We need a brushless servo motor for the feed and indexing axes on our customers' packaging machines: 2 kW at 5000 rpm, 4.74 N m held at stall and 10.2 N m for short peaks. Those axes start and stop all day, so keep rotor inertia below 3 kg cm², and it has to turn evenly at crawl speed too. Some customers run a belt straight off the shaft: allow 45 kg of pull at the middle of the shaft end, at full speed, for 40,000 hours. The air is dry but dusty, up to 40 °C, with no fan. IP50 is enough.

It bolts to the standard FF115 face: 95 j6 pilot, four 10 mm holes on a 115 mm circle. The shaft is 19 k6, ending 40 mm from the mounting face, with a 6 mm key and an M6 thread in the end. It runs on the 230 V three-phase drive we already sell, which gives 12.7 A lasting and 46 A briefly, both at the crest. The drive wants 2000 lines, an index and commutation signals from a 5 V encoder. Our cables end in M23 plugs, 9-way for power and 17-way for feedback, and the fitter must be able to lead them forward, sideways or to the rear. Leave room in the machine: flange within 110 mm square, 165 mm behind the mounting face not counting the cable outlets, 155 mm high with the connectors on, 5 kg at most.

We'll build 6,000 a year and want a factory cost of about 250 euros. We're a small motor works with ordinary machining and automatic winding. Nobody winds or joins coils by hand here, and tooling has to pay for itself at that volume.

## Design

**What the loads ask for**

At 5000 rpm, or 524 rad/s, 2 kW is 3.8 N m. Stall torque of 4.74 N m sets the copper, and the 10.2 N m peak sets the keys and joints. The belt pulls 440 N, 20 mm in front of the mounting face. Inertia and length pull the rotor in opposite directions, so they come first.

**A rotor between two limits**

Torque goes with rotor diameter squared times length, and inertia with diameter to the fourth times length. I choose 50.6 mm over the magnets and 50.8 mm long. A 60 mm rotor of equal torque would be only 36 mm long, but its cores and magnets alone would reach 3.1 kg cm². A 42 mm rotor would need 74 mm, and the motor would stand about 173 mm behind its face.

The sixteen magnets weigh 10.4 g each at a mean radius of 23.3 mm, which makes 0.9 kg cm². The cores with the shaft inside them add about 1.3, and the balance rings, shaft ends and bearing rings about 0.4. The total is 2.6 kg cm².

Eight poles face twelve teeth, each with its own coil. A winding spread over many slots has end turns that cross each other and lengthen the motor. Here the end turns stay within 8 mm of the stack.

This pairing cogs every 15 degrees. The rotor is therefore two equal cores whose magnet seats stand 3.75 degrees off the keyway. The second core goes on turned over, so the rows stand 7.5 degrees apart and their detents oppose. One pressing tool makes both. The magnets are bonded on and wrapped in a 0.2 mm glass band, which leaves a 0.5 mm running gap.

**Copper that a machine can lay**

Separate tooth segments would take more copper, but must then be joined into a round bore. A closed lamination needs one die and no joining, which suits the cost aim. Its price is a slot mouth 3 mm wide and an open lane in the slot for a 2.2 mm winding needle.

Each coil has 28 turns of 1.0 mm wire, and four coils in series make a phase of 112 turns. With 1.5 T assumed in a tooth of 7.6 × 50.75 mm, the linkage is 0.065 Wb. Torque at 12.7 A is then 1.5 × 4 × 0.065 × 12.7 = 5.0 N m. The voltage between lines at 5000 rpm is about 167 V before winding drop, which leaves room under 230 V.

Heat is the harder question. 12.7 A at the crest is 9.0 A rms, or 11.4 A/mm². At an estimated 0.5 ohm per phase hot, the copper loses 3 × 9.0² × 0.5 = 121 W. At 15 W/m²K the motor's own 0.07 m² or so would stand 115 K above the air, so in 40 °C the housing would pass the switches' 150 °C unless the mounting plate cools it. Hence class H insulation, a stator bonded into aluminium, and a thermal switch on each phase.

All 24 coil ends are soldered into one ring-shaped board behind the winding. It makes the series links and the star point, and its joints lie in one plane for a soldering machine.

**Holding a steel stator in warm aluminium**

A bare shrink fit of 0.1 mm on 90 mm lets go near 117 °C, because aluminium outgrows steel by about 0.001 mm per degree here. Instead the stack is coated with epoxy and dropped into the housing at 150 °C, where the film fills the gap and cures. At 125 °C the housing still grips by about 0.025 mm. A dowel in the housing clocks the stack by a groove along its back.

**Body and castings**

The housing is extruded 6063-T6, sawn, bored and tapped. A casting this long would need draft in the bore and a large die. The extrusion gives the screw lobes and the fluted corners for the mounting bolts at no machining cost.

The front flange, rear shield and cover are die-cast A380, turned where they locate. At 6,000 a year their dies should pay back against milling pockets, ribs and wire ways from solid, if quotes bear it out. Housing and castings weigh about 1.27 kg; in cast iron they would add some 2.1 kg and break the 5 kg limit.

**Shaft and bearings under the belt**

The bearing centres are 96 mm apart and the belt acts 35.5 mm ahead of the front one. The front bearing carries 440 × 131.5 / 96 = 603 N and the rear one 163 N. A 6204 in front, at 12.8 kN, would last about 32,000 hours. A 6304, at 15.9 kN, gives 61,000, so it wins despite its 52 mm outside. The rear is a 6202 with a 90 N wave spring behind it. With the spring it carries 0.56 × 163 + 2.1 × 90 = 280 N, which gives 68,000 hours at 7.65 kN.

The front bearing locates the shaft, held between a lip and a bevelled circlip that takes up end play. The rear one slides as the shaft warms. An O-ring in each seat keeps the outer ring from creeping when the aluminium grows.

The shaft is C45 steel, 20 mm at the front bearing. Bending there is 440 N × 35.5 mm = 15.6 N m, or 20 MPa. Tripled for the relief's notch, 60 MPa stays well under C45's fatigue limit of about 250. At peak torque the output key sees 1,070 N on about 62 mm², or 17 MPa.

**Encoder and cables**

A shut hollow-shaft encoder with its own bearings costs more than a bare disc and reading head, but needs no clean room or gap setting. A flat on the shaft clocks it. Slots in its tether give 15 degrees each way to trim the phasing.

Straight upright connectors with their cable plugs would pass the 155 mm height, so both are angled and swivel. Each turns from facing the shaft, outward, to facing the rear. The inward way is barred, as the barrels reach 43 mm and stand 41.7 mm apart.

Three 1.5 mm² leads run from the power connector to a keyed plug on the board's socket, which reaches through a grommet in the shield. Earth goes to its own screw on the shield. Eleven encoder wires pass a clip, and the thermal pair has its own plug.

**Building it and opening it again**

The wound stator goes into the hot housing from the rear, followed by the shield. The front bearing and circlip go into the flange, and the rotor is pressed in from behind. That unit is guided into the stator, because the magnets pull sideways, and eight M4 screws close it. The encoder follows through the open back, the connectors go on from above, and their plugs are pushed in from behind before the cover closes.

For service the cover levers off at two notches. Encoder and connectors can be changed without touching the bearings, but a new encoder must be phased again.

**Check against the brief**

- 2 kW at 5000 rpm, 4.74 N m at stall: not shown yet. The 5.0 N m at 12.7 A rests on an assumed 1.5 T, so the flux with hot magnets must be worked out, and the heat with the buyer's mounting plate; winding temperature in 40 °C air to be tested.
- 10.2 N m peak: estimated at 28 A of the drive's 46 A; to be tested.
- Inertia below 3 kg cm²: met, 2.6.
- Even running at crawl speed: to be tested.
- Belt pull for 40,000 hours: fatigue life met at both bearings, 61,000 hours at the front and 68,000 at the rear. Grease life in a hot motor to be worked out from the maker's data and tested.
- IP50: the housing's two ends, the cover and the connector bases have O-rings, but only the bearing's own seal guards the shaft; to be tested.
- FF115 face, shaft end, key and thread: met, with a 95 j6 pilot, four 10 mm holes on 115 mm, 19 k6 ending at 40 mm, a 6 mm key and M6.
- 230 V drive: about 167 V at full speed before winding drop; to be tested with the drive.
- Encoder signals and M23 connectors: met, with 2000 lines, index and commutation at 5 V, and 9 and 17 ways.
- Cables forward, sideways or rearward: met, with each connector turning sideways only toward its own side. Turned to the rear, the barrels reach 171.5 mm behind the face.
- Flange within 110 mm: met, 98.3.
- Length within 165 mm: met, 149.7 over the cover screws.
- Height within 155 mm: met, 140.
- Mass within 5 kg: met, 4.3 by summing the pieces.
- No hand winding or joining of coils: met by the needle-wound core and the board, provided that its 24 joints are soldered by machine.
- 250 euros: not costed; prices for parts and tools are needed before release. The closed core, extruded housing, shared core tool and connection board serve it.

Besides the heat, three weak spots remain. Beyond the wave spring's 90 N, thrust toward the rear is held only by the front bearing's press fit on the shaft, so hubs must be drawn on with the M6 thread, never hammered. The air at the connection board may reach 125 °C, while the encoder behind the shield is rated for 120 °C; its temperature there must be worked out, and a hotter-rated one chosen if it passes that. And 46 A at the crest is 32.5 A rms, above the power connector's 30 A rating, so the drive must be limited to the 28 A needed.

design.py (build123d, millimetres) builds the pieces and their assembly, and ends with product, the parts list, where each made piece names the folder of its shop programs. Its other words: bodies: what moves as one, the first standing still; joins: how the copies of a body hold; joints: a tree, each at 0 in the pose drawn; holds_by: the pair that keeps a setting, or hand, or load; flexible: thin and springy; cables: drawn only; order: each copy with the way it comes from, and how far; show: about six seconds of the product at work; stands: false if it is held, hung or bolted down; mounted: what a wall, door or bench holds; in_place: wound, tied or threaded where it sits; yearly: how many are made in a year; spec: the ratings, loads, sizes and flows of such a product; drives: what moves each axis; tools: tool points with their payload; tolerances: datums, sizes and fits that matter, by piece. Part 1 of 2:

FILE: design.py
"""Low-inertia brushless servo motor: 2 kW, 5000 rpm, 115 mm bolt circle, keyed shaft, encoder, two M23 connectors."""
import math
from functools import cache

from build123d import *


# Motor coordinates: z runs along the shaft from the mounting face to the rear, y is up, x points to the power connector's side.

# Front flange
SQUARE = 98.3
HALF = SQUARE / 2
CORNER_R = 7
FLANGE_T = 10.2
BOLT_PCD, BOLT_HOLE = 115, 10  # IEC 72-1 FF115
PILOT_D, PILOT_H = 95, 2.7  # IEC 72-1 pilot, j6
PILOT_IN_R, HUB_R = 42.2, 30
NOTCH_R, NOTCH_HALF, NOTCH_FLARE, NOTCH_FLOOR = 44.4, 4.9, 36, 0.3
RIB_W, RIB_TOP, RIB_DRAFT = 19.2, 0.6, 7
RIB_STEP_R, RIB_STEP_TOP = 32.3, -0.9
MARK_D, MARK_R, MARK_ANGLE, MARK_DEPTH = 6.2, 37.1, 8, 0.15  # ejector marks
POCKET_FLOOR, POCKET_IN_R, POCKET_OUT_R = 15, 35.8, 40.8
POCKET_SHOULDER = [(30.6, 4), (34.8, 8.5)]
SCREW_PCD = 103.5
SCREW_ANGLES = [30, 60, 120, 150, 210, 240, 300, 330]
SCREW_SEAT, SCREW_POCKET_R = 6, 3.9
CAST_WALL = 3
CORNER_CORE_R, CORNER_CORE_W, CORNER_CORE_ANGLE = 47.8, 4.4, 7
STOCK = 0.5  # machining stock on the die castings
DRAFT = 1.2
SPIGOT_L, SPIGOT_PLAY, LEAD_IN = 7, 0.04, 0.6
CORD, GROOVE_W, GROOVE_DEPTH, GROOVE_AT = 1.5, 2, 1.13, 2  # O-ring grooves in the spigots
EDGE = 0.4
CLEAR = {3: 3.4, 4: 4.5}
PITCH = {3: 0.5, 4: 0.7, 6: 1}

# Bearings: bore, outside, width, inner ring's outside
FRONT_BEARING = (20, 52, 15, 28)  # 6304-2RS
REAR_BEARING = (15, 35, 11, 21.4)  # 6202-2RS
FRONT_BEARING_Z, REAR_BEARING_Z = 8, 106
SEAL_R, SEAL_T, SEAL_SUNK = 20.5, 0.8, 0.3
LIP_D, LIP_T = 45, 3
CLIP_T, CLIP_D, CLIP_TURN = 2, 54.5, 64.5
CLIP_BEVEL, CLIP_GROOVE_D, CLIP_GROOVE_W = 15, 56, 1.85  # the circlip's bevel wedges the outer ring against the lip and takes up 0.25
CLIP_GROOVE_Z, LIP_Z = FRONT_BEARING_Z - CLIP_T, FRONT_BEARING_Z + FRONT_BEARING[2]
CREEP_DEPTH, FRONT_CREEP_Z, REAR_CREEP_Z = 1.2, 18.5, 108  # an O-ring in each seat keeps the outer ring from creeping in the warm aluminium
REAR_SEAT_D, SPRING_GAP = 35.02, 2

# Housing
HOUSING_END = 113
HOUSING_L = HOUSING_END - FLANGE_T
ARM_HALF, LOBE_R, FLUTE_R, FLUTE_FILLET = 30.5, 4.4, 48.5, 2.5
FRONT_SEAT_D, STATOR_SEAT_D, REAR_SPIGOT_D, REAR_SPIGOT_SEAT_L = 89, 90, 90.5, 9
HOUSING_TAP, HOUSING_DRILL = 13.5, 16
SHIELD_SCREW_ANGLES = [30, 150, 210, 330]
LABEL, LABEL_R = (56, 36, 0.2), 2

# Stator
STACK_Z, SHEET, SHEETS = 36, 0.35, 145
STACK_L = SHEET * SHEETS
STACK_END = STACK_Z + STACK_L
TEETH, STATOR_BORE, SHRINK_FIT = 12, 52, 0.1
TOOTH_W, SHOE_BACK, SLOT_BOTTOM, SLOT_MOUTH, SLOT_R = 7.6, 27.4, 39.6, 3, 0.4  # the mouth is three wires wide, for the winding needle
PEG_R, PEG_HOLE, PEG_D, PEG_ANGLES = 42, 2.5, 2.2, [0, 150, 210]  # an insulator fits one way only
DOWEL_D, DOWEL_L, DOWEL_FIT, DOWEL_PLAY, DOWEL_ANGLE = 4, 6, 0.03, 0.1, 180  # the dowel goes in first, and clocks the stack by a groove along its whole length
DOWEL_Z, DOWEL_TIP = STACK_END - DOWEL_D, HALF - DOWEL_PLAY - DOWEL_L
LINER, CUFF, WEDGE_W, WEDGE_T = 0.25, 2.5, 4.5, 0.5
CAP_T, CAP_D, CAP_H, CAP_LIP_H, CAP_WALL, CAP_EDGE, CAP_PLAY = 2, 88, 8.4, 6.2, 1.4, 1.1, 0.1
CAP_LIP_W = 10.2  # the lips keep back from the slot's mouth, so that the winding needle passes between them
SADDLE_H = CUFF + CAP_EDGE
POST_D, POST_H, POST_ANGLES = 3.4, 13.5, range(30, 360, 60)  # the rear insulator's posts carry the connection board
WIRE, WIRE_PITCH, WIRE_PLACES, WIRE_PLAY = 1, 1.05, 11, 0.02  # the pitch is the wire's size over its enamel
SWITCH_D, SWITCH_H, SWITCH_R, SWITCH_CAP, SWITCH_LEAD, SWITCH_LEAD_Z = 9, 4, 31, 0.4, 1.3, 1.4
SWITCH_TEETH, SWITCH_ASIDE = [6, 10, 2], -1  # one coil each of U, V and W
SWITCH_Z = STACK_END + SADDLE_H + WIRE_PLAY + WIRE + 2 * WIRE_PITCH

# Connection board behind the winding, and its sockets, which reach through the rear shield
BOARD_D, BOARD_BORE, BOARD_T, TIP_HOLE = 88, 47, 2, 1.3
BOARD_PEG_D, BOARD_PEG_HOLE, BOARD_PEG_ANGLES = 1.8, 2, [30, 150]
BOARD_Z = STACK_END + POST_H
BOARD_BACK, LEAD_L = BOARD_Z + BOARD_T, POST_H + BOARD_T + 1
SOCKET_R, SOCKET_H, SOCKET_WALL, SOCKET_DEPTH, PLUG_HEAD = 32.5, 18.5, 1, 7, 5
MOTOR_SOCKET_D, MOTOR_SOCKET_ANGLE, SOCKET_PIN_R, SOCKET_PIN_D, SOCKET_PIN_HOLE = 11, 27.5, 2.8, 1.3, 1.5
THERMAL_SOCKET_D, THERMAL_SOCKET_ANGLE, THERMAL_SOCKET_HOLE = 7, 147.5, 4.5

# Rotor
SHAFT_D, SHAFT_OUT = 19, 40  # IEC 72-1: 19 k6, and 40 from the mounting face; the shoulder is level with the pilot, so a hub's seat is 37.3 long
SHOULDER_BREAK = 0.1
KEY, KEY_L, KEYWAY_DEPTH, KEYWAY_CUTTER = 6, 25, 3.5, 28  # DIN 6885 B
KEY_TURN = 211
END_FIT, KEY_FIT = 0.01, 0.03  # within k6 for the shaft end and P9 for the keyway
FRONT_JOURNAL_FIT, REAR_JOURNAL_FIT = 0.012, 0.006  # within m5 in front, where the fit takes the thrust, and k5 behind, which leaves the small bearing its play
END_TAP, END_TAP_L, END_DRILL_L, END_CONE_D = 6, 16, 21, 9.2  # DIN 332 D M6
COLLAR_D, CORE_BORE, CORE_FIT, NECK_D = 27, 24, 0.03, 20
CORE_KEY, CORE_KEY_L, CORE_KEYWAY_L, CORE_KEYWAY_DEPTH, CORE_KEY_PLAY = 4, 45, 45.2, 2.5, 0.06  # DIN 6885 A; it clocks both cores
STUB_D, STUB_FIT, STUB_END, STUB_FLAT, STUB_FLAT_L = 8, 0.02, 132, 3.5, 6  # the flat clocks the encoder to the magnets
STUB_TAP_L, STUB_DRILL_L, STUB_CONE_D = 7, 9, 4.4
RELIEF_W, RELIEF_DEPTH = 1.5, 0.2
POLES, ROTOR_L, MAGNET_W, MAGNET_SEAT, MAGNET_CROWN, ROTOR_D = 8, 50.8, 14, 21, 20, 50.6
CORE_L, SKEW = ROTOR_L / 2, 180 / math.lcm(TEETH, POLES)  # two cores stand half a cogging period apart, so that their detents cancel
CORE_D, BAND_T, RING_D, RING_T = 46.6, 0.2, 48, 3
RING_FIT = 0.04  # tighter than the cores, as the stainless rings grow more than the warm shaft
RING_BORE = CORE_BORE + CORE_FIT - RING_FIT

# Rear shield, from its front face, and cover
SHIELD_L, PAD_HALF, PAD_R = 32, 37, 1.5
PLATE_T = 7
BELL_FLAT, BELL_DIAGONAL, BELL_R = 48, 45.6, 8
WELL_D, WELL_SEAT_L, WELL_DRAFT = 86, 6.5, 2
WEB_FRONT, WEB_BACK, ENCODER_PAD = 2.5, 5.5, 9
SHIELD_HUB_R, SHIELD_BORE = 21.5, 26
SHIELD_HUB_END = REAR_BEARING_Z - HOUSING_END - 1
SPRING_SEAT = REAR_BEARING_Z + REAR_BEARING[2] + SPRING_GAP - HOUSING_END
ENCODER_SCREW_R, EARTH_X, BOSS_D = 29, 34.5, 8
GROMMET_WALL, WIRE_PORT_D, PORT_END, PORT_DRAFT = 1.5, 18, 26, 4
PRY_W, PRY_DEPTH, PRY_R = 8, 1.5, 44.5  # two notches for levering the cover off its O-ring
COVER_T, COVER_SPIGOT_L, COVER_SCREW_R, COVER_BOSS_R = 3, 6, 46.5, 3.8
M3_TAP, M3_DRILL, M4_TAP, M4_DRILL = 5.8, 6.7, 8.4, 9.6
PAD_TAP, PAD_DRILL = 4.8, 5.6  # the connectors' threads stop short of the cover's seat
PAD_POCKET_X, PAD_POCKET_Y, PAD_POCKET_DEPTH = (13, 28.8), (30, 47.2), 5.5
PAD_PIN, PAD_PIN_D = (32.4, 38.2), 4
TERMINAL_T, LOCK_WASHER_T, WASHER_T = 0.8, 0.5, 0.8
BUNDLE_D, P_CLIP_T, P_CLIP_W, P_CLIP_REACH = 3.2, 0.8, 10, 7
COVER_Z = HOUSING_END + SHIELD_L

# Encoder, from its pad on the rear shield
ENCODER_Z = HOUSING_END + ENCODER_PAD
ENCODER_D, ENCODER_H, ENCODER_LIFT, ENCODER_LEDGE = 48, 20, 1.5, 13
TETHER_T, TETHER_W, PHASING = 0.3, 2.2, 15  # keys, flat and dowel set the commutation within 3 degrees; the slots trim the rest
HUB_D, HUB_GRIP, HUB_WEB = 13, 12, 3.5
HEADER_X, HEADER_WAYS, HEADER_PITCH, HEADER_H, PLUG_OUT = -19, 11, 1.25, 4.2, 1.5
HEADER_Z = ENCODER_Z + ENCODER_LEDGE

# M23 connectors, upright on the rear shield
CONNECTOR_X, CONNECTOR_Z = 20.85, 128.5
BASE, BASE_H, BASE_R, BASE_HOLES, BASE_SEAT = 28, 4.4, 3, 22.6, 4
NECK_R, SWIVEL_H, SWIVEL_R, CONNECTOR_BORE = 12.6, 12.2, 9.5, 15
ELBOW_H, ELBOW_R, ELBOW_REACH, MOUTH_REACH = 27, 13.2, 25.5, 43
MOUTH_THREAD, MOUTH_THREAD_L, MOUTH_BORE, INSERT_L = 23, 10, 20.6, 22  # M23 x 1, for the cable plug's nut
POWER_FLOOR, SIGNAL_FLOOR = 12, 11
BASE_SEAL = 19
SWIVEL_IN, SWIVEL_OUT = 24, 231


def polar(r, degrees):
    return r * math.cos(math.radians(degrees)), r * math.sin(math.radians(degrees))


def lean(height, degrees=DRAFT):
    return height * math.tan(math.radians(degrees))


SCREW_X, SCREW_Y = polar(SCREW_PCD / 2, 30)
POWER_PINS = [polar(6.1, a) for a in (0, 60, 120, 180)]  # A, B, C, D
POWER_CAVITIES = [(0, 0), (0, -3.6), (0, -7.1), (3.4, -5.9), (-3.4, -5.9)]
SIGNAL_WAYS = [polar(6.2, 270 - (n - 6) * 360 / 11) for n in range(1, 12)] + [polar(3.1, 90 - 72 * n) for n in range(5)] + [(0, 0)]
SIGNAL_PINS = [n for n in range(1, 18) if n not in (7, 11, 12)]
HEADER_PINS = [HEADER_PITCH * (n - (HEADER_WAYS - 1) / 2) for n in range(HEADER_WAYS)]
MOTOR_SOCKET, THERMAL_SOCKET = polar(SOCKET_R, MOTOR_SOCKET_ANGLE), polar(SOCKET_R, THERMAL_SOCKET_ANGLE)
SOCKET_PINS = [polar(SOCKET_PIN_R, MOTOR_SOCKET_ANGLE + a) for a in (60, 180, 300)]  # U, V, W
SHIELD_BOSSES = [(0, ENCODER_SCREW_R), (0, -ENCODER_SCREW_R), (EARTH_X, 0), (-EARTH_X, 0)]
BASE_SCREWS = [(sx * CONNECTOR_X + dx * BASE_HOLES / 2, CONNECTOR_Z + dz * BASE_HOLES / 2) for sx in (1, -1) for dx in (1, -1) for dz in (1, -1)]


def section(points, plane=Plane.XZ):
    """A closed outline, by default (radius, z) for a revolve. A third number rounds that corner."""
    with BuildSketch() as sketch:
        with BuildLine():
            Polyline(*[p[:2] for p in points], close=True)
        make_face()
        for p in (p for p in points if len(p) > 2):
            fillet(sketch.vertices().sort_by_distance((*p[:2], 0))[0], p[2])
    return plane * sketch.sketch


def tapped(d, tap, drill, z=0, way=1, cone=0):
    """Section of a blind thread with its tap drill and point, from z; cone is the mouth of a 60 degree centre."""
    core = (d - PITCH[d]) / 2
    mouth = [(cone / 2, 0), (d / 2, (cone - d) / 2 / lean(1, 30))] if cone else [(d / 2, 0)]
    points = [(0, 0), *mouth, (d / 2, tap), (core, tap), (core, drill), (0, drill + lean(core, 31))]
    return section([(r, z + way * depth) for r, depth in points])


@cache
def blind_thread(d, tap, drill):
    with BuildPart() as hole:
        revolve(tapped(d, tap, drill), Axis.Z)
    return hole.part


def spigot(seat_d, z, way, length=SPIGOT_L):
    """Outline of a spigot with its O-ring groove and lead-in, from the shoulder at z."""
    r = (seat_d - SPIGOT_PLAY) / 2
    root = r - GROOVE_DEPTH
    points = [(r, 0), (r, GROOVE_AT), (root, GROOVE_AT), (root, GROOVE_AT + GROOVE_W), (r, GROOVE_AT + GROOVE_W), (r, length - LEAD_IN), (r - LEAD_IN, length)]
    return [(radius, z + way * along) for radius, along in points]


def creep_groove(seat_d, z):
    """Outline of the O-ring groove in a bearing seat, from its front flank at z"""
    r = seat_d / 2
    return [(r, z), (r + CREEP_DEPTH, z), (r + CREEP_DEPTH, z + GROOVE_W), (r, z + GROOVE_W)]


# ---------------------------------------------------------------- front flange

def rib_section(plane, half, top, bottom):
    """A rib's drafted cross-section, half wide at its top."""
    foot = half + lean(bottom - top, RIB_DRAFT)
    return section([(-half, top), (half, top), (foot, bottom), (-foot, bottom)], plane)


def diagonal(angle):
    return Plane(origin=(0, 0, 0), x_dir=(*polar(1, angle + 90), 0), z_dir=(*polar(1, angle), 0))


@cache
def flange_pocket():
    """One of the four curved pockets between the ribs."""
    top = -PILOT_H - STOCK
    with BuildPart() as pocket:
        revolve(section([(HUB_R, top), (PILOT_IN_R, top), (POCKET_OUT_R, POCKET_FLOOR, 1.5), (POCKET_IN_R, POCKET_FLOOR, 1.5), (*POCKET_SHOULDER[1], 2), (*POCKET_SHOULDER[0], 2)], Plane.XZ.rotated((0, 0, -45))), Axis.Z, 90)
        for angle in (-45, 45):
            extrude(rib_section(diagonal(angle), RIB_W / 2 - lean(RIB_TOP - top, RIB_DRAFT), top, POCKET_FLOOR + 1), amount=HALF, dir=diagonal(angle).z_dir, mode=Mode.SUBTRACT)
        ends = [face for face in pocket.faces().filter_by(GeomType.PLANE) if abs(face.normal_at().Z) < 0.5]
        fillet([edge for face in ends for edge in face.edges() if edge.center().Z > top + 0.1], 0.9)
    return pocket.part


@cache
def rib_core():
    """The hollow behind one rib"""
    top, back = RIB_TOP + CAST_WALL, FLANGE_T + SPIGOT_L + STOCK
    with BuildPart() as core:
        revolve(section([(HUB_R + 0.9, top, 1.5), (POCKET_OUT_R, top, 1.5), (POCKET_OUT_R + 0.6, back), (HUB_R + 0.3, back)], Plane.XZ.rotated((0, 0, -45))), Axis.Z, 90)
        extrude(rib_section(diagonal(0), RIB_W / 2 - CAST_WALL + 0.3, top - 0.1, back), amount=HALF, dir=(1, 0, 0), mode=Mode.INTERSECT)
        sides = [face for face in core.faces().filter_by(GeomType.PLANE) if abs(face.normal_at().Z) < 0.5]
        fillet([edge for face in sides for edge in face.edges() if edge.center().Z < back - 0.1], 0.9)
    return core.part


@cache
def screw_pocket():
    """The pocket of the flange screw at 30 degrees: open to the edge between a straight and a 45 degree wall."""
    wall, out = SCREW_Y + SCREW_POCKET_R, HALF + 1
    slant = SCREW_X + SCREW_Y - SCREW_POCKET_R * math.sqrt(2)
    outline = [(slant - wall, wall, SCREW_POCKET_R), (out, slant - out), (out, wall + 3.6), (HALF, wall + 2.6), (HALF - 1, wall, 2.5)]
    with BuildPart() as pocket:
        extrude(section(outline, Plane.XY.offset(SCREW_SEAT)), amount=SCREW_SEAT + STOCK, dir=(0, 0, -1), taper=-3)
    return pocket.part


@cache
def pilot_notch():
    flare = lean(6, NOTCH_FLARE)
    outline = [(NOTCH_R + 0.3, -NOTCH_HALF + 0.1, 1.2), (NOTCH_R + 6.3, -NOTCH_HALF - flare), (NOTCH_R + 6.3, NOTCH_HALF + flare), (NOTCH_R + 0.3, NOTCH_HALF - 0.1, 1.2)]
    top = -PILOT_H - STOCK
    with BuildPart() as notch:
        extrude(section(outline, Plane.XY.offset(NOTCH_FLOOR)), amount=NOTCH_FLOOR - top, dir=(0, 0, -1), taper=-6)
        revolve(section([(0, NOTCH_FLOOR), (PILOT_D / 2 + 0.6, NOTCH_FLOOR), (PILOT_D / 2 + 1, top), (0, top)]), Axis.Z, mode=Mode.INTERSECT)
    return notch.part


@cache
def flange_casting():
    """The flange as it leaves the die, with stock on the faces that are turned."""
    top, parting, back = -PILOT_H - STOCK, FLANGE_T + STOCK, FLANGE_T + SPIGOT_L + STOCK
    seat_r, lip = FRONT_BEARING[1] / 2 - 0.3, LIP_Z
    with BuildPart() as casting:
        with BuildSketch(Plane.XY.offset(parting)):
            RectangleRounded(SQUARE, SQUARE, CORNER_R)
        extrude(amount=parting + STOCK, dir=(0, 0, -1), taper=DRAFT)
        # pilot in front; spigot and bearing hub behind
        revolve(section([(0, top), (PILOT_D / 2 + 0.3, top), (PILOT_D / 2 + STOCK, -STOCK), (0, -STOCK)]), Axis.Z)
        revolve(section([(0, parting), (FRONT_SEAT_D / 2 + 0.6, parting), (FRONT_SEAT_D / 2 + 0.3, back), (HUB_R + 3.5, back), (HUB_R + 2.7, parting + 0.5, 0.8), (HUB_R + 0.6, parting + 0.5, 0.8),
                         (HUB_R + 0.3, back), (HUB_R, lip + LIP_T, 1), (0, lip + LIP_T)]), Axis.Z)
        # recess down to the ribs, with the step beside the hub
        revolve(section([(HUB_R, top), (PILOT_IN_R, top), (PILOT_IN_R - 0.5, RIB_TOP), (RIB_STEP_R + 0.4, RIB_TOP), (RIB_STEP_R, RIB_STEP_TOP), (HUB_R + 0.4, RIB_STEP_TOP)]), Axis.Z, mode=Mode.SUBTRACT)
        with PolarLocations(0, 4):
            add(flange_pocket(), mode=Mode.SUBTRACT)
            add(screw_pocket(), mode=Mode.SUBTRACT)
            add(screw_pocket().mirror(Plane.XZ), mode=Mode.SUBTRACT)
        with PolarLocations(0, 4, 45):
            add(rib_core(), mode=Mode.SUBTRACT)
        with Locations(*[Rot(0, 0, a) for a in SCREW_ANGLES]):
            add(pilot_notch(), mode=Mode.SUBTRACT)
        with BuildSketch(Plane.XY.offset(RIB_TOP)):
            with Locations(*[polar(MARK_R, 45 + 90 * n + side * MARK_ANGLE) for n in range(4) for side in (1, -1)]):
                Circle(MARK_D / 2)
        extrude(amount=MARK_DEPTH, taper=10, mode=Mode.SUBTRACT)
        # lightening slots behind the corners
        with BuildSketch(Plane.XY.offset(parting)):
            with PolarLocations(0, 4, 45):
                SlotArc(CenterArc((0, 0), CORNER_CORE_R, -CORNER_CORE_ANGLE, 2 * CORNER_CORE_ANGLE, mode=Mode.PRIVATE), CORNER_CORE_W)
        extrude(amount=CAST_WALL - parting, taper=4, mode=Mode.SUBTRACT)
        # cored bearing bore and bolt holes
        revolve(section([(0, top), (seat_r, top), (seat_r - 0.8, lip - STOCK, 0.8), (LIP_D / 2 - 0.4, lip - STOCK), (LIP_D / 2 - 0.7, lip + LIP_T), (0, lip + LIP_T)]), Axis.Z, mode=Mode.SUBTRACT)
        with BuildSketch(Plane.XY.offset(-STOCK)):
            with PolarLocations(BOLT_PCD / 2, 4, 45):
                Circle(BOLT_HOLE / 2 - 0.3)
        extrude(amount=parting + STOCK, taper=2.5, mode=Mode.SUBTRACT)
    return casting.part


def clip_groove():
    """Outline of the circlip's groove; its front flank is a cone"""
    seat, root = FRONT_BEARING[1] / 2, CLIP_GROOVE_D / 2
    front = CLIP_GROOVE_Z + lean(root - seat, CLIP_BEVEL)
    return [(seat, CLIP_GROOVE_Z), (root, front), (root, front + CLIP_GROOVE_W), (seat, front + CLIP_GROOVE_W)]


def make_front_flange():
    seat_r, lip, back = FRONT_BEARING[1] / 2, LIP_Z, FLANGE_T + SPIGOT_L
    with BuildPart() as flange:
        add(flange_casting())
        # mounting face, pilot, and the bearing seat with its grooves
        revolve(section([(0, -5), (SQUARE, -5), (SQUARE, 0), (PILOT_D / 2, 0), (PILOT_D / 2, EDGE - PILOT_H), (PILOT_D / 2 - EDGE, -PILOT_H), (seat_r + STOCK, -PILOT_H), (seat_r, STOCK - PILOT_H),
                         *clip_groove(), *creep_groove(FRONT_BEARING[1], FRONT_CREEP_Z), (seat_r, lip), (LIP_D / 2, lip), (LIP_D / 2, lip + 5), (0, lip + 5)]), Axis.Z, mode=Mode.SUBTRACT)
        # rear face and spigot
        revolve(section([(SQUARE, FLANGE_T), *spigot(FRONT_SEAT_D, FLANGE_T, 1), (HUB_R + 2, back), (HUB_R + 2, back + 2), (SQUARE, back + 2)]), Axis.Z, mode=Mode.SUBTRACT)
        with PolarLocations(BOLT_PCD / 2, 4, 45):
            Hole(BOLT_HOLE / 2)
        with Locations(*[(*polar(SCREW_PCD / 2, a), FLANGE_T + 1) for a in SCREW_ANGLES]):
            Hole(CLEAR[4] / 2, FLANGE_T + 1 - SCREW_SEAT)
    return flange.part


# ---------------------------------------------------------------- housing, rear shield, cover

@cache
def housing_outline():
    """Four flats with a lobe over each screw; the corners are fluted for the mounting bolts."""
    with BuildSketch() as outline:
        RectangleRounded(SQUARE, 2 * ARM_HALF, LOBE_R)
        RectangleRounded(2 * ARM_HALF, SQUARE, LOBE_R)
        Circle(FLUTE_R)
        fillet([v for v in outline.vertices() if abs(math.hypot(v.X, v.Y) - FLUTE_R) < 0.01], FLUTE_FILLET)
    return outline.sketch


def housing_bore():
    """The stepped bore from the rear end to the front end, with a relief at the stator's shoulder"""
    front, stator, rear = FRONT_SEAT_D / 2, STATOR_SEAT_D / 2, REAR_SPIGOT_D / 2
    step, shoulder = HOUSING_L - REAR_SPIGOT_SEAT_L, STACK_Z - FLANGE_T
    return [(rear + LEAD_IN, HOUSING_L), (rear, HOUSING_L - 1), (rear, step), (stator, step - 1), (stator, shoulder + 2), (stator + 0.4, shoulder + 1), (stator + 0.4, shoulder), (front, shoulder), (front, 1), (front + LEAD_IN, 0)]


def make_housing():
    with BuildPart() as housing:
        extrude(housing_outline(), amount=HOUSING_L)
        revolve(section([(0, HOUSING_L), *housing_bore(), (0, 0)]), Axis.Z, mode=Mode.SUBTRACT)
        with Locations(*[polar(SCREW_PCD / 2, a) for a in SCREW_ANGLES]):
            add(blind_thread(4, HOUSING_TAP, HOUSING_DRILL), mode=Mode.SUBTRACT)
        with Locations(*[Location((*polar(SCREW_PCD / 2, a), HOUSING_L), (180, 0, 0)) for a in SHIELD_SCREW_ANGLES]):
            add(blind_thread(4, HOUSING_TAP, HOUSING_DRILL), mode=Mode.SUBTRACT)
        # the stator's dowel, under the label
        with Locations(Location((-HALF, 0, DOWEL_Z - FLANGE_T), (0, -90, 0))):
            Hole((DOWEL_D - DOWEL_FIT) / 2, DOWEL_L)
    return housing.part


def bell_outline(top):
    """Eight sides round the encoder, with the connector pad on top and bosses for the cover screws."""
    reach = BELL_DIAGONAL * math.sqrt(2)
    side, foot, boss = reach - BELL_FLAT, reach - PAD_HALF, COVER_SCREW_R + COVER_BOSS_R
    half = [(side, -BELL_FLAT, BELL_R), (BELL_FLAT, -side, BELL_R), (BELL_FLAT, side, BELL_R), (PAD_HALF, foot, FLUTE_FILLET), (PAD_HALF, top, PAD_R)]
    with BuildSketch() as outline:
        add(section(half + [(-x, y, r) for x, y, r in half[::-1]], Plane.XY))
        with PolarLocations(COVER_SCREW_R, 2, 225, 180):
            Circle(COVER_BOSS_R)
        fillet([v for v in outline.vertices() if v.Y < 0 and abs(abs(v.X) - abs(v.Y)) < boss / 8], 1.5)
    return outline.sketch


@cache
def wire_ports(plus=0):
    """The two ways from the well up to the connectors, cored by a slide"""
    r, above = WIRE_PORT_D / 2 - plus, 12
    centre = (CONNECTOR_X, HALF, CONNECTOR_Z - HOUSING_END)
    with BuildPart() as ports:
        revolve(section([(0, above), (r + lean(above, PORT_DRAFT), above), (r - lean(HALF - PORT_END, PORT_DRAFT), PORT_END - HALF), (0, PORT_END - HALF)], Plane(centre)), Axis(centre, (0, 1, 0)))
        mirror(about=Plane.YZ)
    return ports.part


def shield_well(plus):
    """Section of the encoder's well as cast"""
    back, mouth = SHIELD_L + STOCK, WELL_D / 2 - 0.3 - plus
    return section([(0, back), (mouth, back), (mouth - lean(SHIELD_L - WEB_BACK, WELL_DRAFT), WEB_BACK, 0.8), (SHIELD_HUB_R, WEB_BACK, 1), (SHIELD_HUB_R - 0.4, ENCODER_PAD + STOCK), (0, ENCODER_PAD + STOCK)])


@cache
def shield_casting(plus=0):
    """What the die's two halves form of the rear shield, with stock on the faces that are cut; plus is added to the well's wall."""
    back, top = SHIELD_L + STOCK, HALF + 0.3 + lean(SHIELD_L + 2 * STOCK)
    rim, nose, seat = REAR_SPIGOT_D / 2, -SPIGOT_L - STOCK, REAR_SEAT_D / 2 - 0.3
    with BuildPart() as casting:
        extrude(housing_outline().moved(Pos(0, 0, -STOCK)), amount=PLATE_T + STOCK, taper=DRAFT)
        extrude(bell_outline(top).moved(Pos(0, 0, -STOCK)), amount=back + STOCK, taper=DRAFT)
        # spigot, web and bearing hub
        revolve(section([(0, nose), (rim + 0.3, nose), (rim + 0.6, -STOCK), (0, -STOCK)]), Axis.Z)
        revolve(section([(SHIELD_HUB_R - 0.5, nose), (rim - 2.9, nose), (rim - 3.4, WEB_FRONT, 1.5), (SHIELD_HUB_R, WEB_FRONT, 1.5)]), Axis.Z, mode=Mode.SUBTRACT)
        revolve(section([(0, SHIELD_HUB_END - STOCK), (SHIELD_HUB_R - 0.55, SHIELD_HUB_END - STOCK), (SHIELD_HUB_R - 0.5, nose), (0, nose)]), Axis.Z)
        revolve(shield_well(plus), Axis.Z, mode=Mode.SUBTRACT)
        # four ribs; bosses for the encoder's screws, the earth screw and the wire clip
        with BuildSketch(Plane.XY.offset(WEB_FRONT)):
            with PolarLocations((SHIELD_HUB_R + rim) / 2 - 2, 4):
                Rectangle(rim - SHIELD_HUB_R, CAST_WALL)
        extrude(amount=-SPIGOT_L, taper=3)
        with BuildSketch(Plane.XY.offset(WEB_BACK)):
            with Locations(*SHIELD_BOSSES):
                Circle(BOSS_D / 2 + 0.3)
        extrude(amount=ENCODER_PAD + STOCK - WEB_BACK, taper=4)
        with BuildSketch(Plane.XY.offset(WEB_FRONT)):
            with Locations(*SHIELD_BOSSES):
                Circle(BOSS_D / 2)
        extrude(amount=-5.5, taper=4)
        # cored bearing seat and grommet holes
        revolve(section([(0, SHIELD_HUB_END - 1), (seat, SHIELD_HUB_END - 1), (seat - 0.6, SPRING_SEAT - STOCK, 0.8), (SHIELD_BORE / 2 - 0.4, SPRING_SEAT - STOCK), (SHIELD_BORE / 2 - 0.7, ENCODER_PAD + 1), (0, ENCODER_PAD + 1)]), Axis.Z, mode=Mode.SUBTRACT)
        for place, socket_d in ((MOTOR_SOCKET, MOTOR_SOCKET_D), (THERMAL_SOCKET, THERMAL_SOCKET_D)):
            with BuildSketch(Plane.XY.offset(WEB_BACK)):
                with Locations(place):
                    Circle(socket_d / 2 + GROMMET_WALL + lean(WEB_BACK - WEB_FRONT, 4))
            extrude(amount=WEB_FRONT - WEB_BACK, taper=4, mode=Mode.SUBTRACT)
        # pry notches under the cover's rim, one at each side
        with BuildSketch(Plane.XY.offset(SHIELD_L - PRY_DEPTH)):
            with PolarLocations(PRY_R + PRY_W / 2, 2):
                RectangleRounded(PRY_W, PRY_W, 0.8)
        extrude(amount=PRY_DEPTH + STOCK, taper=-5, mode=Mode.SUBTRACT)
        # lightening pockets in the pad's corners, under the housing and under the cover
        (x0, x1), (y0, y1) = PAD_POCKET_X, PAD_POCKET_Y
        for splay, inner_r, z, way in ((2.4, rim + 0.9, -STOCK, 1), (0, WELL_D / 2 + 2.2, back, -1)):
            with BuildSketch(Plane.XY.offset(z)) as pocket:
                Polygon((x0, y0), (x1 + splay, y0), (x1, y1), (x0, y1), align=None)
                Circle(inner_r, mode=Mode.SUBTRACT)
                fillet(pocket.vertices(), 1)
                mirror(about=Plane.YZ)
            extrude(amount=way * PAD_POCKET_DEPTH, taper=4, mode=Mode.SUBTRACT)
        with BuildSketch(Plane.XY.offset(back)):
            with Locations(PAD_PIN, (-PAD_PIN[0], PAD_PIN[1])):
                Circle(PAD_PIN_D / 2)
        extrude(amount=-3 * PAD_PIN_D, taper=3, mode=Mode.SUBTRACT)
    return casting.part


def shield_seat():
    """The bearing seat and the way of the encoder's hub, from the front"""
    seat, bore = REAR_SEAT_D / 2, SHIELD_BORE / 2
    return [(seat + LEAD_IN, SHIELD_HUB_END), (seat, SHIELD_HUB_END + LEAD_IN), (seat, SPRING_SEAT), (bore, SPRING_SEAT), (bore, ENCODER_PAD + 1)]


def make_rear_shield():
    well, step = WELL_D / 2, SHIELD_L - WELL_SEAT_L
    with BuildPart() as shield:
        add(shield_casting())
        add(wire_ports(), mode=Mode.SUBTRACT)
        # front face, spigot and bearing seat
        revolve(section([(SQUARE, 0), *spigot(REAR_SPIGOT_D, 0, -1), (WELL_D / 2 - 4, -SPIGOT_L), (WELL_D / 2 - 4, SHIELD_HUB_END), *shield_seat(), (0, ENCODER_PAD + 1), (0, -12), (SQUARE, -12)]), Axis.Z, mode=Mode.SUBTRACT)
        revolve(section(creep_groove(REAR_SEAT_D, REAR_CREEP_Z - HOUSING_END)), Axis.Z, mode=Mode.SUBTRACT)
        # rear face, the cover's seat and the encoder's pad
        revolve(section([(SQUARE, SHIELD_L), (well + LEAD_IN, SHIELD_L), (well, SHIELD_L - 1), (well, step), (well - 2.5, step), (well - 2.5, ENCODER_PAD), (0, ENCODER_PAD), (0, SHIELD_L + 2), (SQUARE, SHIELD_L + 2)]), Axis.Z, mode=Mode.SUBTRACT)
        # connector pad and its eight threads
        with Locations((0, HALF, SHIELD_L / 2)):
            Box(SQUARE, 3, SHIELD_L + 2, align=(Align.CENTER, Align.MIN, Align.CENTER), mode=Mode.SUBTRACT)
        with Locations(*[Location((x, HALF, z - HOUSING_END), (90, 0, 0)) for x, z in BASE_SCREWS]):
            add(blind_thread(3, PAD_TAP, PAD_DRILL), mode=Mode.SUBTRACT)
        with Locations(*[Location((*polar(COVER_SCREW_R, 45 + 90 * n), SHIELD_L), (180, 0, 0)) for n in range(4)]):
            add(blind_thread(3, M3_TAP, M3_DRILL), mode=Mode.SUBTRACT)
        with Locations(*[(*polar(SCREW_PCD / 2, a), PLATE_T) for a in SHIELD_SCREW_ANGLES]):
            Hole(CLEAR[4] / 2, PLATE_T)
        with Locations(*[Location((*boss, ENCODER_PAD), (180, 0, 0)) for boss in SHIELD_BOSSES]):
            add(blind_thread(4, M4_TAP, M4_DRILL), mode=Mode.SUBTRACT)
    return shield.part


@cache
def cover_casting():
    """The rear cover as it leaves the die"""
    r, nose = WELL_D / 2, -COVER_SPIGOT_L - STOCK
    with BuildPart() as casting:
        extrude(offset(bell_outline(HALF + lean(SHIELD_L)), -lean(SHIELD_L)).moved(Pos(0, 0, -STOCK)), amount=COVER_T + STOCK, taper=3)
        revolve(section([(0, nose), (r + 0.3, nose), (r + 0.6, -STOCK), (0, -STOCK)]), Axis.Z)
        revolve(section([(0, nose), (r - 3.2, nose), (r - 3.7, 0.5, 1.5), (0, 0.5)]), Axis.Z, mode=Mode.SUBTRACT)
    return casting.part


def make_rear_cover():
    with BuildPart() as cover:
        add(cover_casting())
        revolve(section([(SQUARE, 0), *spigot(WELL_D, 0, -1, COVER_SPIGOT_L), (0, -COVER_SPIGOT_L), (0, -10), (SQUARE, -10)]), Axis.Z, mode=Mode.SUBTRACT)
        with PolarLocations(COVER_SCREW_R, 4, 45):
            Hole(CLEAR[3] / 2)
    return cover.part


def make_rating_label():
    with BuildPart() as label:
        with BuildSketch():
            RectangleRounded(*LABEL[:2], LABEL_R)
        extrude(amount=LABEL[2])
    return label.part


# ---------------------------------------------------------------- stator

def slot_side(inset):
    """One side of a slot, from its mouth to the middle of its bottom, with the slot's middle along x."""
    turn = math.radians(180 / TEETH)
    place = lambda u, v: (u * math.cos(turn) + v * math.sin(turn), v * math.cos(turn) - u * math.sin(turn))
    shoe, bottom, flank = SHOE_BACK + inset, SLOT_BOTTOM - inset, TOOTH_W / 2 + inset
    mouth = (shoe * math.sin(turn) - SLOT_MOUTH / 2) / math.cos(turn)
    root = () if inset else (SLOT_R,)
    return [place(shoe, mouth), place(shoe, flank) + root, place(bottom, flank) + root, (bottom / math.cos(turn), 0)]


def both_sides(side):
    """An outline from its half on one side of the x axis."""
    return side + [(x, -y, *radius) for x, y, *radius in side[::-1] if y]


def slot_outline():
    return both_sides([(STATOR_BORE / 2 - 1, -SLOT_MOUTH / 2, SLOT_R), *slot_side(0)])


def dowel_notch(play=DOWEL_PLAY):
    """The notch in the back of a tooth along x, open to the outside."""
    floor, out, half = DOWEL_TIP - play, STATOR_SEAT_D / 2 + 1, (DOWEL_D + play) / 2
    return [(floor, -half, SLOT_R), (out, -half, SLOT_R), (out, half, SLOT_R), (floor, half, SLOT_R)]


def make_stator_lamination():
    with BuildPart() as lamination:
        with BuildSketch():
            Circle((STATOR_SEAT_D + SHRINK_FIT) / 2)
            Circle(STATOR_BORE / 2, mode=Mode.SUBTRACT)
            with PolarLocations(0, TEETH, 180 / TEETH):
                add(section(slot_outline(), Plane.XY), mode=Mode.SUBTRACT)
            with Locations(*[polar(PEG_R, a) for a in PEG_ANGLES]):
                Circle(PEG_HOLE / 2, mode=Mode.SUBTRACT)
            with PolarLocations(0, 1, DOWEL_ANGLE):
                add(section(dowel_notch(), Plane.XY), mode=Mode.SUBTRACT)
        extrude(amount=SHEET)
    return lamination.part


def make_slot_liner():
    """Creased paper: it lines the slot, and stands out at both ends to lengthen the way from wire to iron."""
    outer, inner = slot_side(0), slot_side(LINER)
    with BuildPart() as liner:
        extrude(section(both_sides(outer[::-1] + inner), Plane.XY), amount=STACK_L + 2 * CUFF, dir=(0, 0, 1))
    return liner.part


def make_slot_wedge():
    """Pushed in after winding: its bar shuts the slot's mouth, and its web parts the two phases."""
    slant = 180 / TEETH
    near, far = ((SHOE_BACK + LINER) / math.cos(math.radians(slant)), slot_side(LINER)[-1][0])
    side = [(near, 0), (near, WEDGE_W / 2), (near + WEDGE_T, WEDGE_W / 2), (near + WEDGE_T, WEDGE_T / 2), (far, WEDGE_T / 2), (far, 0)]
    with BuildPart() as wedge:
        extrude(section(both_sides([(x - lean(y, slant), y) for x, y in side]), Plane.XY), amount=STACK_L + 2 * CUFF, dir=(0, 0, 1))
    return wedge.part


def make_stator_dowel():
    with BuildPart() as dowel:
        Cylinder(DOWEL_D / 2, DOWEL_L, align=(Align.CENTER, Align.CENTER, Align.MIN))
        chamfer(dowel.edges().filter_by(GeomType.CIRCLE), EDGE)
    return dowel.part


@cache
def insulator_tooth():
    """The saddle that the wire turns on, and the lip that keeps it out of the bore."""
    half = TOOTH_W / 2 - CAP_PLAY
    with BuildPart() as tooth:
        extrude(section([(-half, 0), (half, 0), (half - 0.03, SADDLE_H, CAP_EDGE), (0.03 - half, SADDLE_H, CAP_EDGE)], Plane.YZ.offset(SHOE_BACK - 0.5)), amount=SLOT_BOTTOM - SHOE_BACK + 1, dir=(1, 0, 0))
        with BuildSketch():
            with Locations((SHOE_BACK - 2, 0)):
                Rectangle(4, CAP_LIP_W)
            Circle(STATOR_BORE / 2, mode=Mode.SUBTRACT)
        extrude(amount=CAP_LIP_H, taper=1)
        with BuildSketch():
            with Locations(((SHOE_BACK + SLOT_BOTTOM) / 2, 0)):
                RectangleRounded(SLOT_BOTTOM - SHOE_BACK - 1, 2 * (half - CAP_WALL), 1)
        extrude(amount=SADDLE_H - CAP_WALL, taper=3, mode=Mode.SUBTRACT)
    return tooth.part


def make_insulator():
    wall = SLOT_BOTTOM + CAP_PLAY
    with BuildPart() as insulator:
        with BuildSketch():
            Circle(CAP_D / 2)
        extrude(amount=CAP_T, taper=2)
        with BuildSketch():  # it passes the dowel
            with PolarLocations(0, 1, DOWEL_ANGLE):
                add(section(dowel_notch(0.6), Plane.XY))
        extrude(amount=CAP_T, taper=-2, mode=Mode.SUBTRACT)
        with BuildSketch(Plane.XY.offset(CAP_T)):
            RegularPolygon(wall + CAP_WALL, TEETH, major_radius=False, rotation=180 / TEETH)
        extrude(amount=CAP_H - CAP_T, taper=1)
        with BuildSketch():
            RegularPolygon(wall, TEETH, major_radius=False, rotation=180 / TEETH)
        extrude(amount=CAP_H, taper=-1, mode=Mode.SUBTRACT)
        with PolarLocations(0, TEETH):
            add(insulator_tooth())
        with BuildSketch():
            with Locations(*[polar(PEG_R, a) for a in PEG_ANGLES]):
                Circle(PEG_D / 2)
        extrude(amount=-2, taper=3)
    return insulator.part


def make_rear_insulator():
    """It also has the posts and pegs for the connection board."""
    with BuildPart() as insulator:
        add(make_insulator())
        with BuildSketch(Plane.XY.offset(CAP_T)):
            with Locations(*[polar(PEG_R, a) for a in POST_ANGLES]):
                Circle(POST_D / 2)
        extrude(amount=POST_H - CAP_T, taper=1)
        with BuildSketch(Plane.XY.offset(POST_H)):
            with Locations(*[polar(PEG_R, a) for a in BOARD_PEG_ANGLES]):
                Circle(BOARD_PEG_D / 2)
        extrude(amount=BOARD_T, taper=4)
    return insulator.part


def coil_corners():
    """Corners of the wire and their radii: 28 turns on a tooth along x. The upper layers keep back from the slot's mouth, which leaves the winding needle, 2.2 across, a lane of 3."""
    last, skin = WIRE_PLACES - 1, WIRE_PLAY + WIRE / 2
    # a turn's place along the tooth, and its layer down one side, up the other and across the rear
    turns = [(n, 0, 0, 0) for n in range(last)] + [(last, 0, 1, 1)] + [(n, 1, 1, 1) for n in range(last - 1, 1, -1)] + [(1, 1, 1, 2)]
    turns += [(n, 2, 2, 2) for n in range(5, last)] + [(last, 2, 3, 3), (last - 1, 3, 3, 3), (last - 2, 3, 3, 3)]
    corners = []
    for place, down, up, across in turns:
        for beside, above, side, end in ((down, down, 1, 1), (down, down, 1, -1), (up, up, -1, -1), (up, across, -1, 1)):
            out, over = skin + beside * WIRE_PITCH, skin + above * WIRE_PITCH
            corners.append(((SHOE_BACK + LINER + skin + place * WIRE_PITCH, side * (TOOTH_W / 2 + LINER + out), end * (STACK_L / 2 + SADDLE_H + over)), CAP_EDGE + out))
    for n in (0, -1):
        corners[n] = ((*corners[n][0][:2], STACK_L / 2 + LEAD_L), 0)
    return corners


def make_coil():
    points, radii = zip(*coil_corners())
    with BuildPart() as coil:
        with BuildLine() as path:
            FilletPolyline(*points, radius=radii[1:-1])
        with BuildSketch(Plane(origin=points[0])):
            Circle(WIRE / 2)
        sweep(path=path.line)
    return coil.part


def switch_section():
    return section([(0, SWITCH_CAP), (SWITCH_D / 2, SWITCH_CAP, 0.4), (SWITCH_D / 2, SWITCH_CAP + SWITCH_H, 1), (0, SWITCH_CAP + SWITCH_H)])


def make_thermal_switch():
    with BuildPart() as switch:
        revolve(switch_section(), Axis.Z)
    return switch.part


def make_switch_cap():
    """Two layers of insulation all round the switch part the feedback circuit from the winding; the sleeved leads leave at its sides."""
    r, top = SWITCH_D / 2 + SWITCH_CAP, SWITCH_H + 2 * SWITCH_CAP
    with BuildPart() as cap:
        revolve(section([(0, 0), (r, 0, 0.4 + SWITCH_CAP), (r, top, 1 + SWITCH_CAP), (0, top)]), Axis.Z)
        revolve(switch_section(), Axis.Z, mode=Mode.SUBTRACT)
        with Locations((0, 0, SWITCH_LEAD_Z)):
            Cylinder(SWITCH_LEAD / 2, 3 * r, rotation=(90, 0, 0), mode=Mode.SUBTRACT)
    return cap.part


def coil_tip(tooth, end):
    """Where a coil's start (0) or finish (-1) passes the connection board."""
    (u, v, _), _ = coil_corners()[end]
    return polar(math.hypot(u, v), tooth * 360 / TEETH + math.degrees(math.atan2(v, u)))


def socket_pin_holes():
    return [(MOTOR_SOCKET[0] + x, MOTOR_SOCKET[1] + y) for x, y in SOCKET_PINS]


def make_connection_board():
    """It takes all 24 coil ends. The links and the star point lie on its inner layers."""
    with BuildPart() as board:
        with BuildSketch():
            Circle(BOARD_D / 2)
            Circle(BOARD_BORE / 2, mode=Mode.SUBTRACT)
            with Locations(*[coil_tip(tooth, end) for tooth in range(TEETH) for end in (0, -1)]):
                Circle(TIP_HOLE / 2, mode=Mode.SUBTRACT)
            with Locations(*[polar(PEG_R, a) for a in BOARD_PEG_ANGLES]):
                Circle(BOARD_PEG_HOLE / 2, mode=Mode.SUBTRACT)
            with Locations(*socket_pin_holes()):
                Circle(SOCKET_PIN_HOLE / 2, mode=Mode.SUBTRACT)
            with Locations(THERMAL_SOCKET):
                Circle(THERMAL_SOCKET_HOLE / 2, mode=Mode.SUBTRACT)
        extrude(amount=BOARD_T)
    return board.part


def keyed_round(d):
    """A round plug's nose, with the flat that lets it in one way only."""
    with BuildSketch() as nose:
        Circle(d / 2)
        with Locations((d - 0.6, 0)):
            Rectangle(d, d, mode=Mode.SUBTRACT)
    return nose.sketch


def round_socket(d):
    """Its nose is chamfered to find the grommet as the rear shield goes on."""
    with BuildPart() as socket:
        revolve(section([(0, 0), (d / 2, 0), (d / 2, SOCKET_H - 2), (d / 2 - LEAD_IN, SOCKET_H), (0, SOCKET_H)]), Axis.Z)
        extrude(Plane.XY.offset(SOCKET_H) * keyed_round(d - 2 * SOCKET_WALL), amount=-SOCKET_DEPTH, mode=Mode.SUBTRACT)
    return socket.part


def round_plug(d):
    """z = 0 bears on the socket's mouth."""
    with BuildPart() as plug:
        extrude(keyed_round(d - 2 * SOCKET_WALL), amount=STOCK - SOCKET_DEPTH)
        chamfer(plug.edges().group_by(Axis.Z)[0], EDGE)
        revolve(section([(0, 0), (d / 2, 0), (d / 2, PLUG_HEAD, 0.8), (0, PLUG_HEAD)]), Axis.Z)
    return plug.part


def make_motor_socket():
    with BuildPart() as socket:
        add(round_socket(MOTOR_SOCKET_D))
        with Locations(*SOCKET_PINS):
            Cylinder(SOCKET_PIN_D / 2, BOARD_T + 1, align=(Align.CENTER, Align.CENTER, Align.MAX))
    return socket.part


def make_motor_plug():
    return round_plug(MOTOR_SOCKET_D)


def make_thermal_socket():
    """The switches' sleeved leads come up through its spigot, and touch no copper of the board."""
    with BuildPart() as socket:
        add(round_socket(THERMAL_SOCKET_D))
        Cylinder(THERMAL_SOCKET_HOLE / 2 - 0.05, BOARD_T, align=(Align.CENTER, Align.CENTER, Align.MAX))
    return socket.part


def make_thermal_plug():
    return round_plug(THERMAL_SOCKET_D)


# ---------------------------------------------------------------- rotor

def shaft_steps():
    """Diameter, start and end of each step, from the tip."""
    shoulder, ring = FRONT_BEARING_Z + FRONT_BEARING[2], STACK_Z - RING_T
    core_end, journal_end = STACK_Z + ROTOR_L + RING_T + 1, REAR_BEARING_Z + REAR_BEARING[2] + 1
    return [(SHAFT_D + END_FIT, -SHAFT_OUT, -PILOT_H), (FRONT_BEARING[0] + FRONT_JOURNAL_FIT, -PILOT_H, shoulder), (COLLAR_D, shoulder, ring), (CORE_BORE + CORE_FIT, ring, core_end),
            (NECK_D, core_end, REAR_BEARING_Z), (REAR_BEARING[0] + REAR_JOURNAL_FIT, REAR_BEARING_Z, journal_end), (STUB_D - STUB_FIT, journal_end, STUB_END)]


def shaft_reliefs():
    """Root diameter and start of the grinding reliefs at the three seating shoulders"""
    steps = shaft_steps()
    return [(steps[1][0] - 2 * RELIEF_DEPTH, steps[1][2] - RELIEF_W), (steps[3][0] - 2 * RELIEF_DEPTH, steps[3][1]), (steps[5][0] - 2 * RELIEF_DEPTH, steps[5][1])]


def step_break(n):
    """A step's chamfer. The low shoulder that the driven hub bears on is only broken."""
    return SHOULDER_BREAK if n == 1 else EDGE


def shaft_outline():
    points = []
    for n, (d, start, end) in enumerate(shaft_steps()):
        edge = step_break(n)
        points += [(d / 2 - edge, start), (d / 2, start + edge)] if n <= 2 else [(d / 2, start)]
        points += [(d / 2, end - edge), (d / 2 - edge, end)] if n >= 2 else [(d / 2, end)]
    return points

def make_shaft():
    floor = SHAFT_D / 2 - KEYWAY_DEPTH
    with BuildPart() as shaft:
        revolve(section([(0, -SHAFT_OUT), *shaft_outline(), (0, STUB_END)]), Axis.Z)
        for d, z in shaft_reliefs():
            revolve(section([(d / 2, z), (d / 2 + 1, z), (d / 2 + 1, z + RELIEF_W), (d / 2, z + RELIEF_W)]), Axis.Z, mode=Mode.SUBTRACT)
        revolve(tapped(END_TAP, END_TAP_L, END_DRILL_L, -SHAFT_OUT, 1, END_CONE_D), Axis.Z, mode=Mode.SUBTRACT)
        revolve(tapped(3, STUB_TAP_L, STUB_DRILL_L, STUB_END, -1, STUB_CONE_D), Axis.Z, mode=Mode.SUBTRACT)
        # keyway: open at the tip, with the cutter's run-out toward the motor
        with BuildSketch(Plane.XZ):
            with Locations((floor + KEYWAY_CUTTER / 2, -SHAFT_OUT)):
                SlotCenterToCenter(2 * KEY_L, KEYWAY_CUTTER, rotation=90)
        extrude(amount=(KEY - KEY_FIT) / 2, both=True, mode=Mode.SUBTRACT)
        # the cores' keyway and the encoder's flat lie one pole pair on from it
        with BuildSketch(Plane.XZ.offset(CORE_KEYWAY_DEPTH - CORE_BORE / 2)):
            with Locations((0, STACK_Z + CORE_L)):
                SlotOverall(CORE_KEYWAY_L, CORE_KEY - KEY_FIT, rotation=90)
        extrude(amount=-CORE_KEY, mode=Mode.SUBTRACT)
        with Locations((0, STUB_FLAT, STUB_END)):
            Box(STUB_D, STUB_D, STUB_FLAT_L, align=(Align.CENTER, Align.MIN, Align.MAX), mode=Mode.SUBTRACT)
    return shaft.part


def make_key():
    with BuildPart() as key:
        Box(KEY, KEY, KEY_L, align=(Align.MIN, Align.CENTER, Align.MIN))
        chamfer(key.edges().filter_by(Axis.Z), 0.25)
    return key.part


def make_core_key():
    with BuildPart() as key:
        with BuildSketch(Plane.YZ):
            SlotOverall(CORE_KEY_L, CORE_KEY, rotation=90)
        extrude(amount=CORE_KEY)
    return key.part


def core_outline():
    """Eight flats for the magnets, with a locating rib between each two. They stand half the skew aside of the keyway, and the second core goes on turned over."""
    with BuildSketch() as outline:
        Circle(CORE_D / 2)
        with PolarLocations(MAGNET_SEAT + 3, POLES, SKEW / 2):
            Rectangle(6, MAGNET_W + 0.6, mode=Mode.SUBTRACT)
        fillet(outline.vertices(), 0.3)
    return outline.sketch


def core_keyway():
    top, half = CORE_BORE / 2 - CORE_KEYWAY_DEPTH + CORE_KEY + 0.5, (CORE_KEY + CORE_KEY_PLAY) / 2
    return section([(0, -half), (top, -half, 0.5), (top, half, 0.5), (0, half)], Plane.XY)


def seat_bore(bore, length, far_lead_in=0):
    r = bore / 2
    far = [(r, length - far_lead_in), (r + far_lead_in, length)] if far_lead_in else [(r, length)]
    return section([(0, 0), (r + LEAD_IN, 0), (r, LEAD_IN), *far, (0, length)])


def make_rotor_core():
    with BuildPart() as core:
        extrude(core_outline(), amount=CORE_L)
        extrude(core_keyway(), amount=CORE_L, dir=(0, 0, 1), mode=Mode.SUBTRACT)
        revolve(seat_bore(CORE_BORE, CORE_L, LEAD_IN), Axis.Z, mode=Mode.SUBTRACT)
    return core.part


def make_balance_ring():
    with BuildPart() as ring:
        with BuildSketch():
            Circle(RING_D / 2)
        extrude(amount=RING_T)
        revolve(seat_bore(RING_BORE, RING_T), Axis.Z, mode=Mode.SUBTRACT)
    return ring.part


def make_magnet():
    """Its crown is rounder than the bore, which softens the pole's edges."""
    with BuildPart() as magnet:
        with BuildSketch():
            with Locations((ROTOR_D / 2 - MAGNET_CROWN, 0)):
                Circle(MAGNET_CROWN)
            with Locations((MAGNET_SEAT + 3, 0)):
                Rectangle(6, MAGNET_W, mode=Mode.INTERSECT)
        extrude(amount=CORE_L)
    return magnet.part


def tube(bore, outside, length):
    with BuildPart() as part:
        with BuildSketch():
            Circle(outside / 2)
            Circle(bore / 2, mode=Mode.SUBTRACT)
        extrude(amount=length)
    return part.part


def make_magnet_band():
    """The tape lies on the crowns of both rows of magnets, and its resin fills it out round."""
    with BuildPart() as band:
        Cylinder(ROTOR_D / 2 + BAND_T, ROTOR_L, align=(Align.CENTER, Align.CENTER, Align.MIN))
        for z, turn in ((0, SKEW / 2), (CORE_L, -SKEW / 2)):
            with BuildSketch(Plane.XY.offset(z)):
                RegularPolygon(ROTOR_D / 2 - MAGNET_CROWN, POLES, rotation=turn)
                offset(amount=MAGNET_CROWN)
            extrude(amount=CORE_L, mode=Mode.SUBTRACT)
    return band.part


# ---------------------------------------------------------------- bearings

def ball_track(bearing, play):
    _, outside, width, ring = bearing
    ball = width / 2 + 2 * play
    return section([(ring / 2 - 1, (width - ball) / 2), (ring / 2 + width / 2 - 1.5 + play, (width - ball) / 2, ball / 2 - 0.3), (ring / 2 + width / 2 - 1.5 + play, (width + ball) / 2, ball / 2 - 0.3), (ring / 2 - 1, (width + ball) / 2)])


def inner_ring(bearing, corner):
    bore, _, width, ring = bearing
    with BuildPart() as part:
        revolve(section([(bore / 2, 0, corner), (ring / 2, 0), (ring / 2, width), (bore / 2, width, corner)]), Axis.Z)
        revolve(ball_track(bearing, 0), Axis.Z)
    return part.part


def outer_ring(bearing, corner, seal_r, sunk):
    _, outside, width, ring = bearing
    inner = ring / 2 + 0.3
    with BuildPart() as part:
        revolve(section([(inner, sunk), (seal_r, sunk), (seal_r, 0), (outside / 2, 0, corner), (outside / 2, width, corner), (seal_r, width), (seal_r, width - sunk), (inner, width - sunk)]), Axis.Z)
        revolve(ball_track(bearing, 0.04), Axis.Z, mode=Mode.SUBTRACT)
    return part.part


def make_front_bearing_inner_ring():
    return inner_ring(FRONT_BEARING, 1.6)


def make_front_bearing_outer_ring():
    return outer_ring(FRONT_BEARING, 1.1, SEAL_R, SEAL_SUNK + SEAL_T)


def make_front_bearing_seal():
    return tube(FRONT_BEARING[3] + 0.2, 2 * SEAL_R, SEAL_T)


def make_rear_bearing_inner_ring():
    return inner_ring(REAR_BEARING, 0.6)


def make_rear_bearing_outer_ring():
    return outer_ring(REAR_BEARING, 0.6, 14, SEAL_SUNK)


def make_circlip():
    """Bevelled ring as it sits in its groove, the gap toward x."""
    r, seat, eye_r, eye_angle = CLIP_D / 2, FRONT_BEARING[1] / 2, 24.1, 23.5
    with BuildPart() as clip:
        with BuildSketch():
            Circle(r)
            with Locations((1, 0)):
                Circle(eye_r, mode=Mode.SUBTRACT)
            for side in (1, -1):
                add(section([(r - 0.6, side * -3.7), (r - 6.2, side * -3.5, 2), (r - 6.2, side * 2.7, 1.2), (r - 3.7, side * 3.8), (r - 2.8, side * 6.5), (r - 1, side * 6.5)], Plane.XY.rotated((0, 0, side * eye_angle))))
            add(section([(0, 0), polar(2 * r, 8 - eye_angle), polar(2 * r, eye_angle - 8)], Plane.XY), mode=Mode.SUBTRACT)
            with Locations(polar(eye_r, eye_angle), polar(eye_r, -eye_angle)):
                Circle(1.25, mode=Mode.SUBTRACT)
        extrude(amount=CLIP_T)
        revolve(section([(seat, 0), (r + 1, 0), (r + 1, lean(r + 1 - seat, CLIP_BEVEL))]), Axis.Z, mode=Mode.SUBTRACT)
    return clip.part


def make_wave_spring():
    """Four waves, 3.2 high when free; drawn 0.1 into the bearing and 0.1 into its seat"""
    strip, width, r, steps, span = 0.4, 3, 15.6, 46, 345
    swing = (SPRING_GAP + 0.2 - strip) / 2
    with BuildPart() as spring:
        for n in range(steps + 1):
            angle = span * n / steps
            with BuildSketch(Plane.XZ.rotated((0, 0, angle))):
                with Locations((r, SPRING_GAP / 2 + swing * math.sin(math.radians(4 * angle)))):
                    Rectangle(width, strip)
        loft()
    return spring.part


# ---------------------------------------------------------------- encoder

def make_encoder_body():
    """The shut case rides on the hub in bearings of its own. A thin spring tether only keeps it from turning."""
    r, bore = ENCODER_D / 2, HUB_D / 2 + 0.05
    with BuildPart() as body:
        revolve(section([(bore, ENCODER_LIFT), (r, ENCODER_LIFT), (r, ENCODER_H, 1), (bore, ENCODER_H)]), Axis.Z)
        with Locations((HEADER_X + 4, 0, ENCODER_LEDGE)):  # ledge for the socket
            Box(r, ENCODER_D, ENCODER_H, align=(Align.MAX, Align.CENTER, Align.MIN), mode=Mode.SUBTRACT)
        # the tether: a ring with two slotted ears, fixed to the case by two lugs between them
        with BuildSketch():
            Circle(r)
            Circle(r - TETHER_W, mode=Mode.SUBTRACT)
            for angle in (90, 270):
                SlotArc(CenterArc((0, 0), ENCODER_SCREW_R - 0.5, angle - PHASING, 2 * PHASING, mode=Mode.PRIVATE), 10.4)
                SlotArc(CenterArc((0, 0), ENCODER_SCREW_R, angle - PHASING, 2 * PHASING, mode=Mode.PRIVATE), CLEAR[4], mode=Mode.SUBTRACT)
        extrude(amount=TETHER_T)
        with BuildSketch(Plane.XY.offset(TETHER_T)):
            with PolarLocations(r - TETHER_W / 2, 2):
                Rectangle(TETHER_W - 0.6, 5)
        extrude(amount=ENCODER_LIFT - TETHER_T)
    return body.part


def make_encoder_hub():
    """z = 0 bears on the shaft's end; the bore's flat, toward y, lines up the index and the commutation tracks."""
    r, bore, top = HUB_D / 2, STUB_D / 2, ENCODER_Z + ENCODER_H - STUB_END
    with BuildPart() as hub:
        revolve(section([(r, -HUB_GRIP), (r, top), (3.3, top), (3.3, HUB_WEB), (CLEAR[3] / 2, HUB_WEB), (CLEAR[3] / 2, 0), (bore, 0), (bore, EDGE - HUB_GRIP), (bore + EDGE, -HUB_GRIP)]), Axis.Z)
        with Locations((0, STUB_FLAT + STUB_FIT, 0)):
            Box(5, 1, STUB_FLAT_L - 1, align=(Align.CENTER, Align.MIN, Align.MAX))
    return hub.part
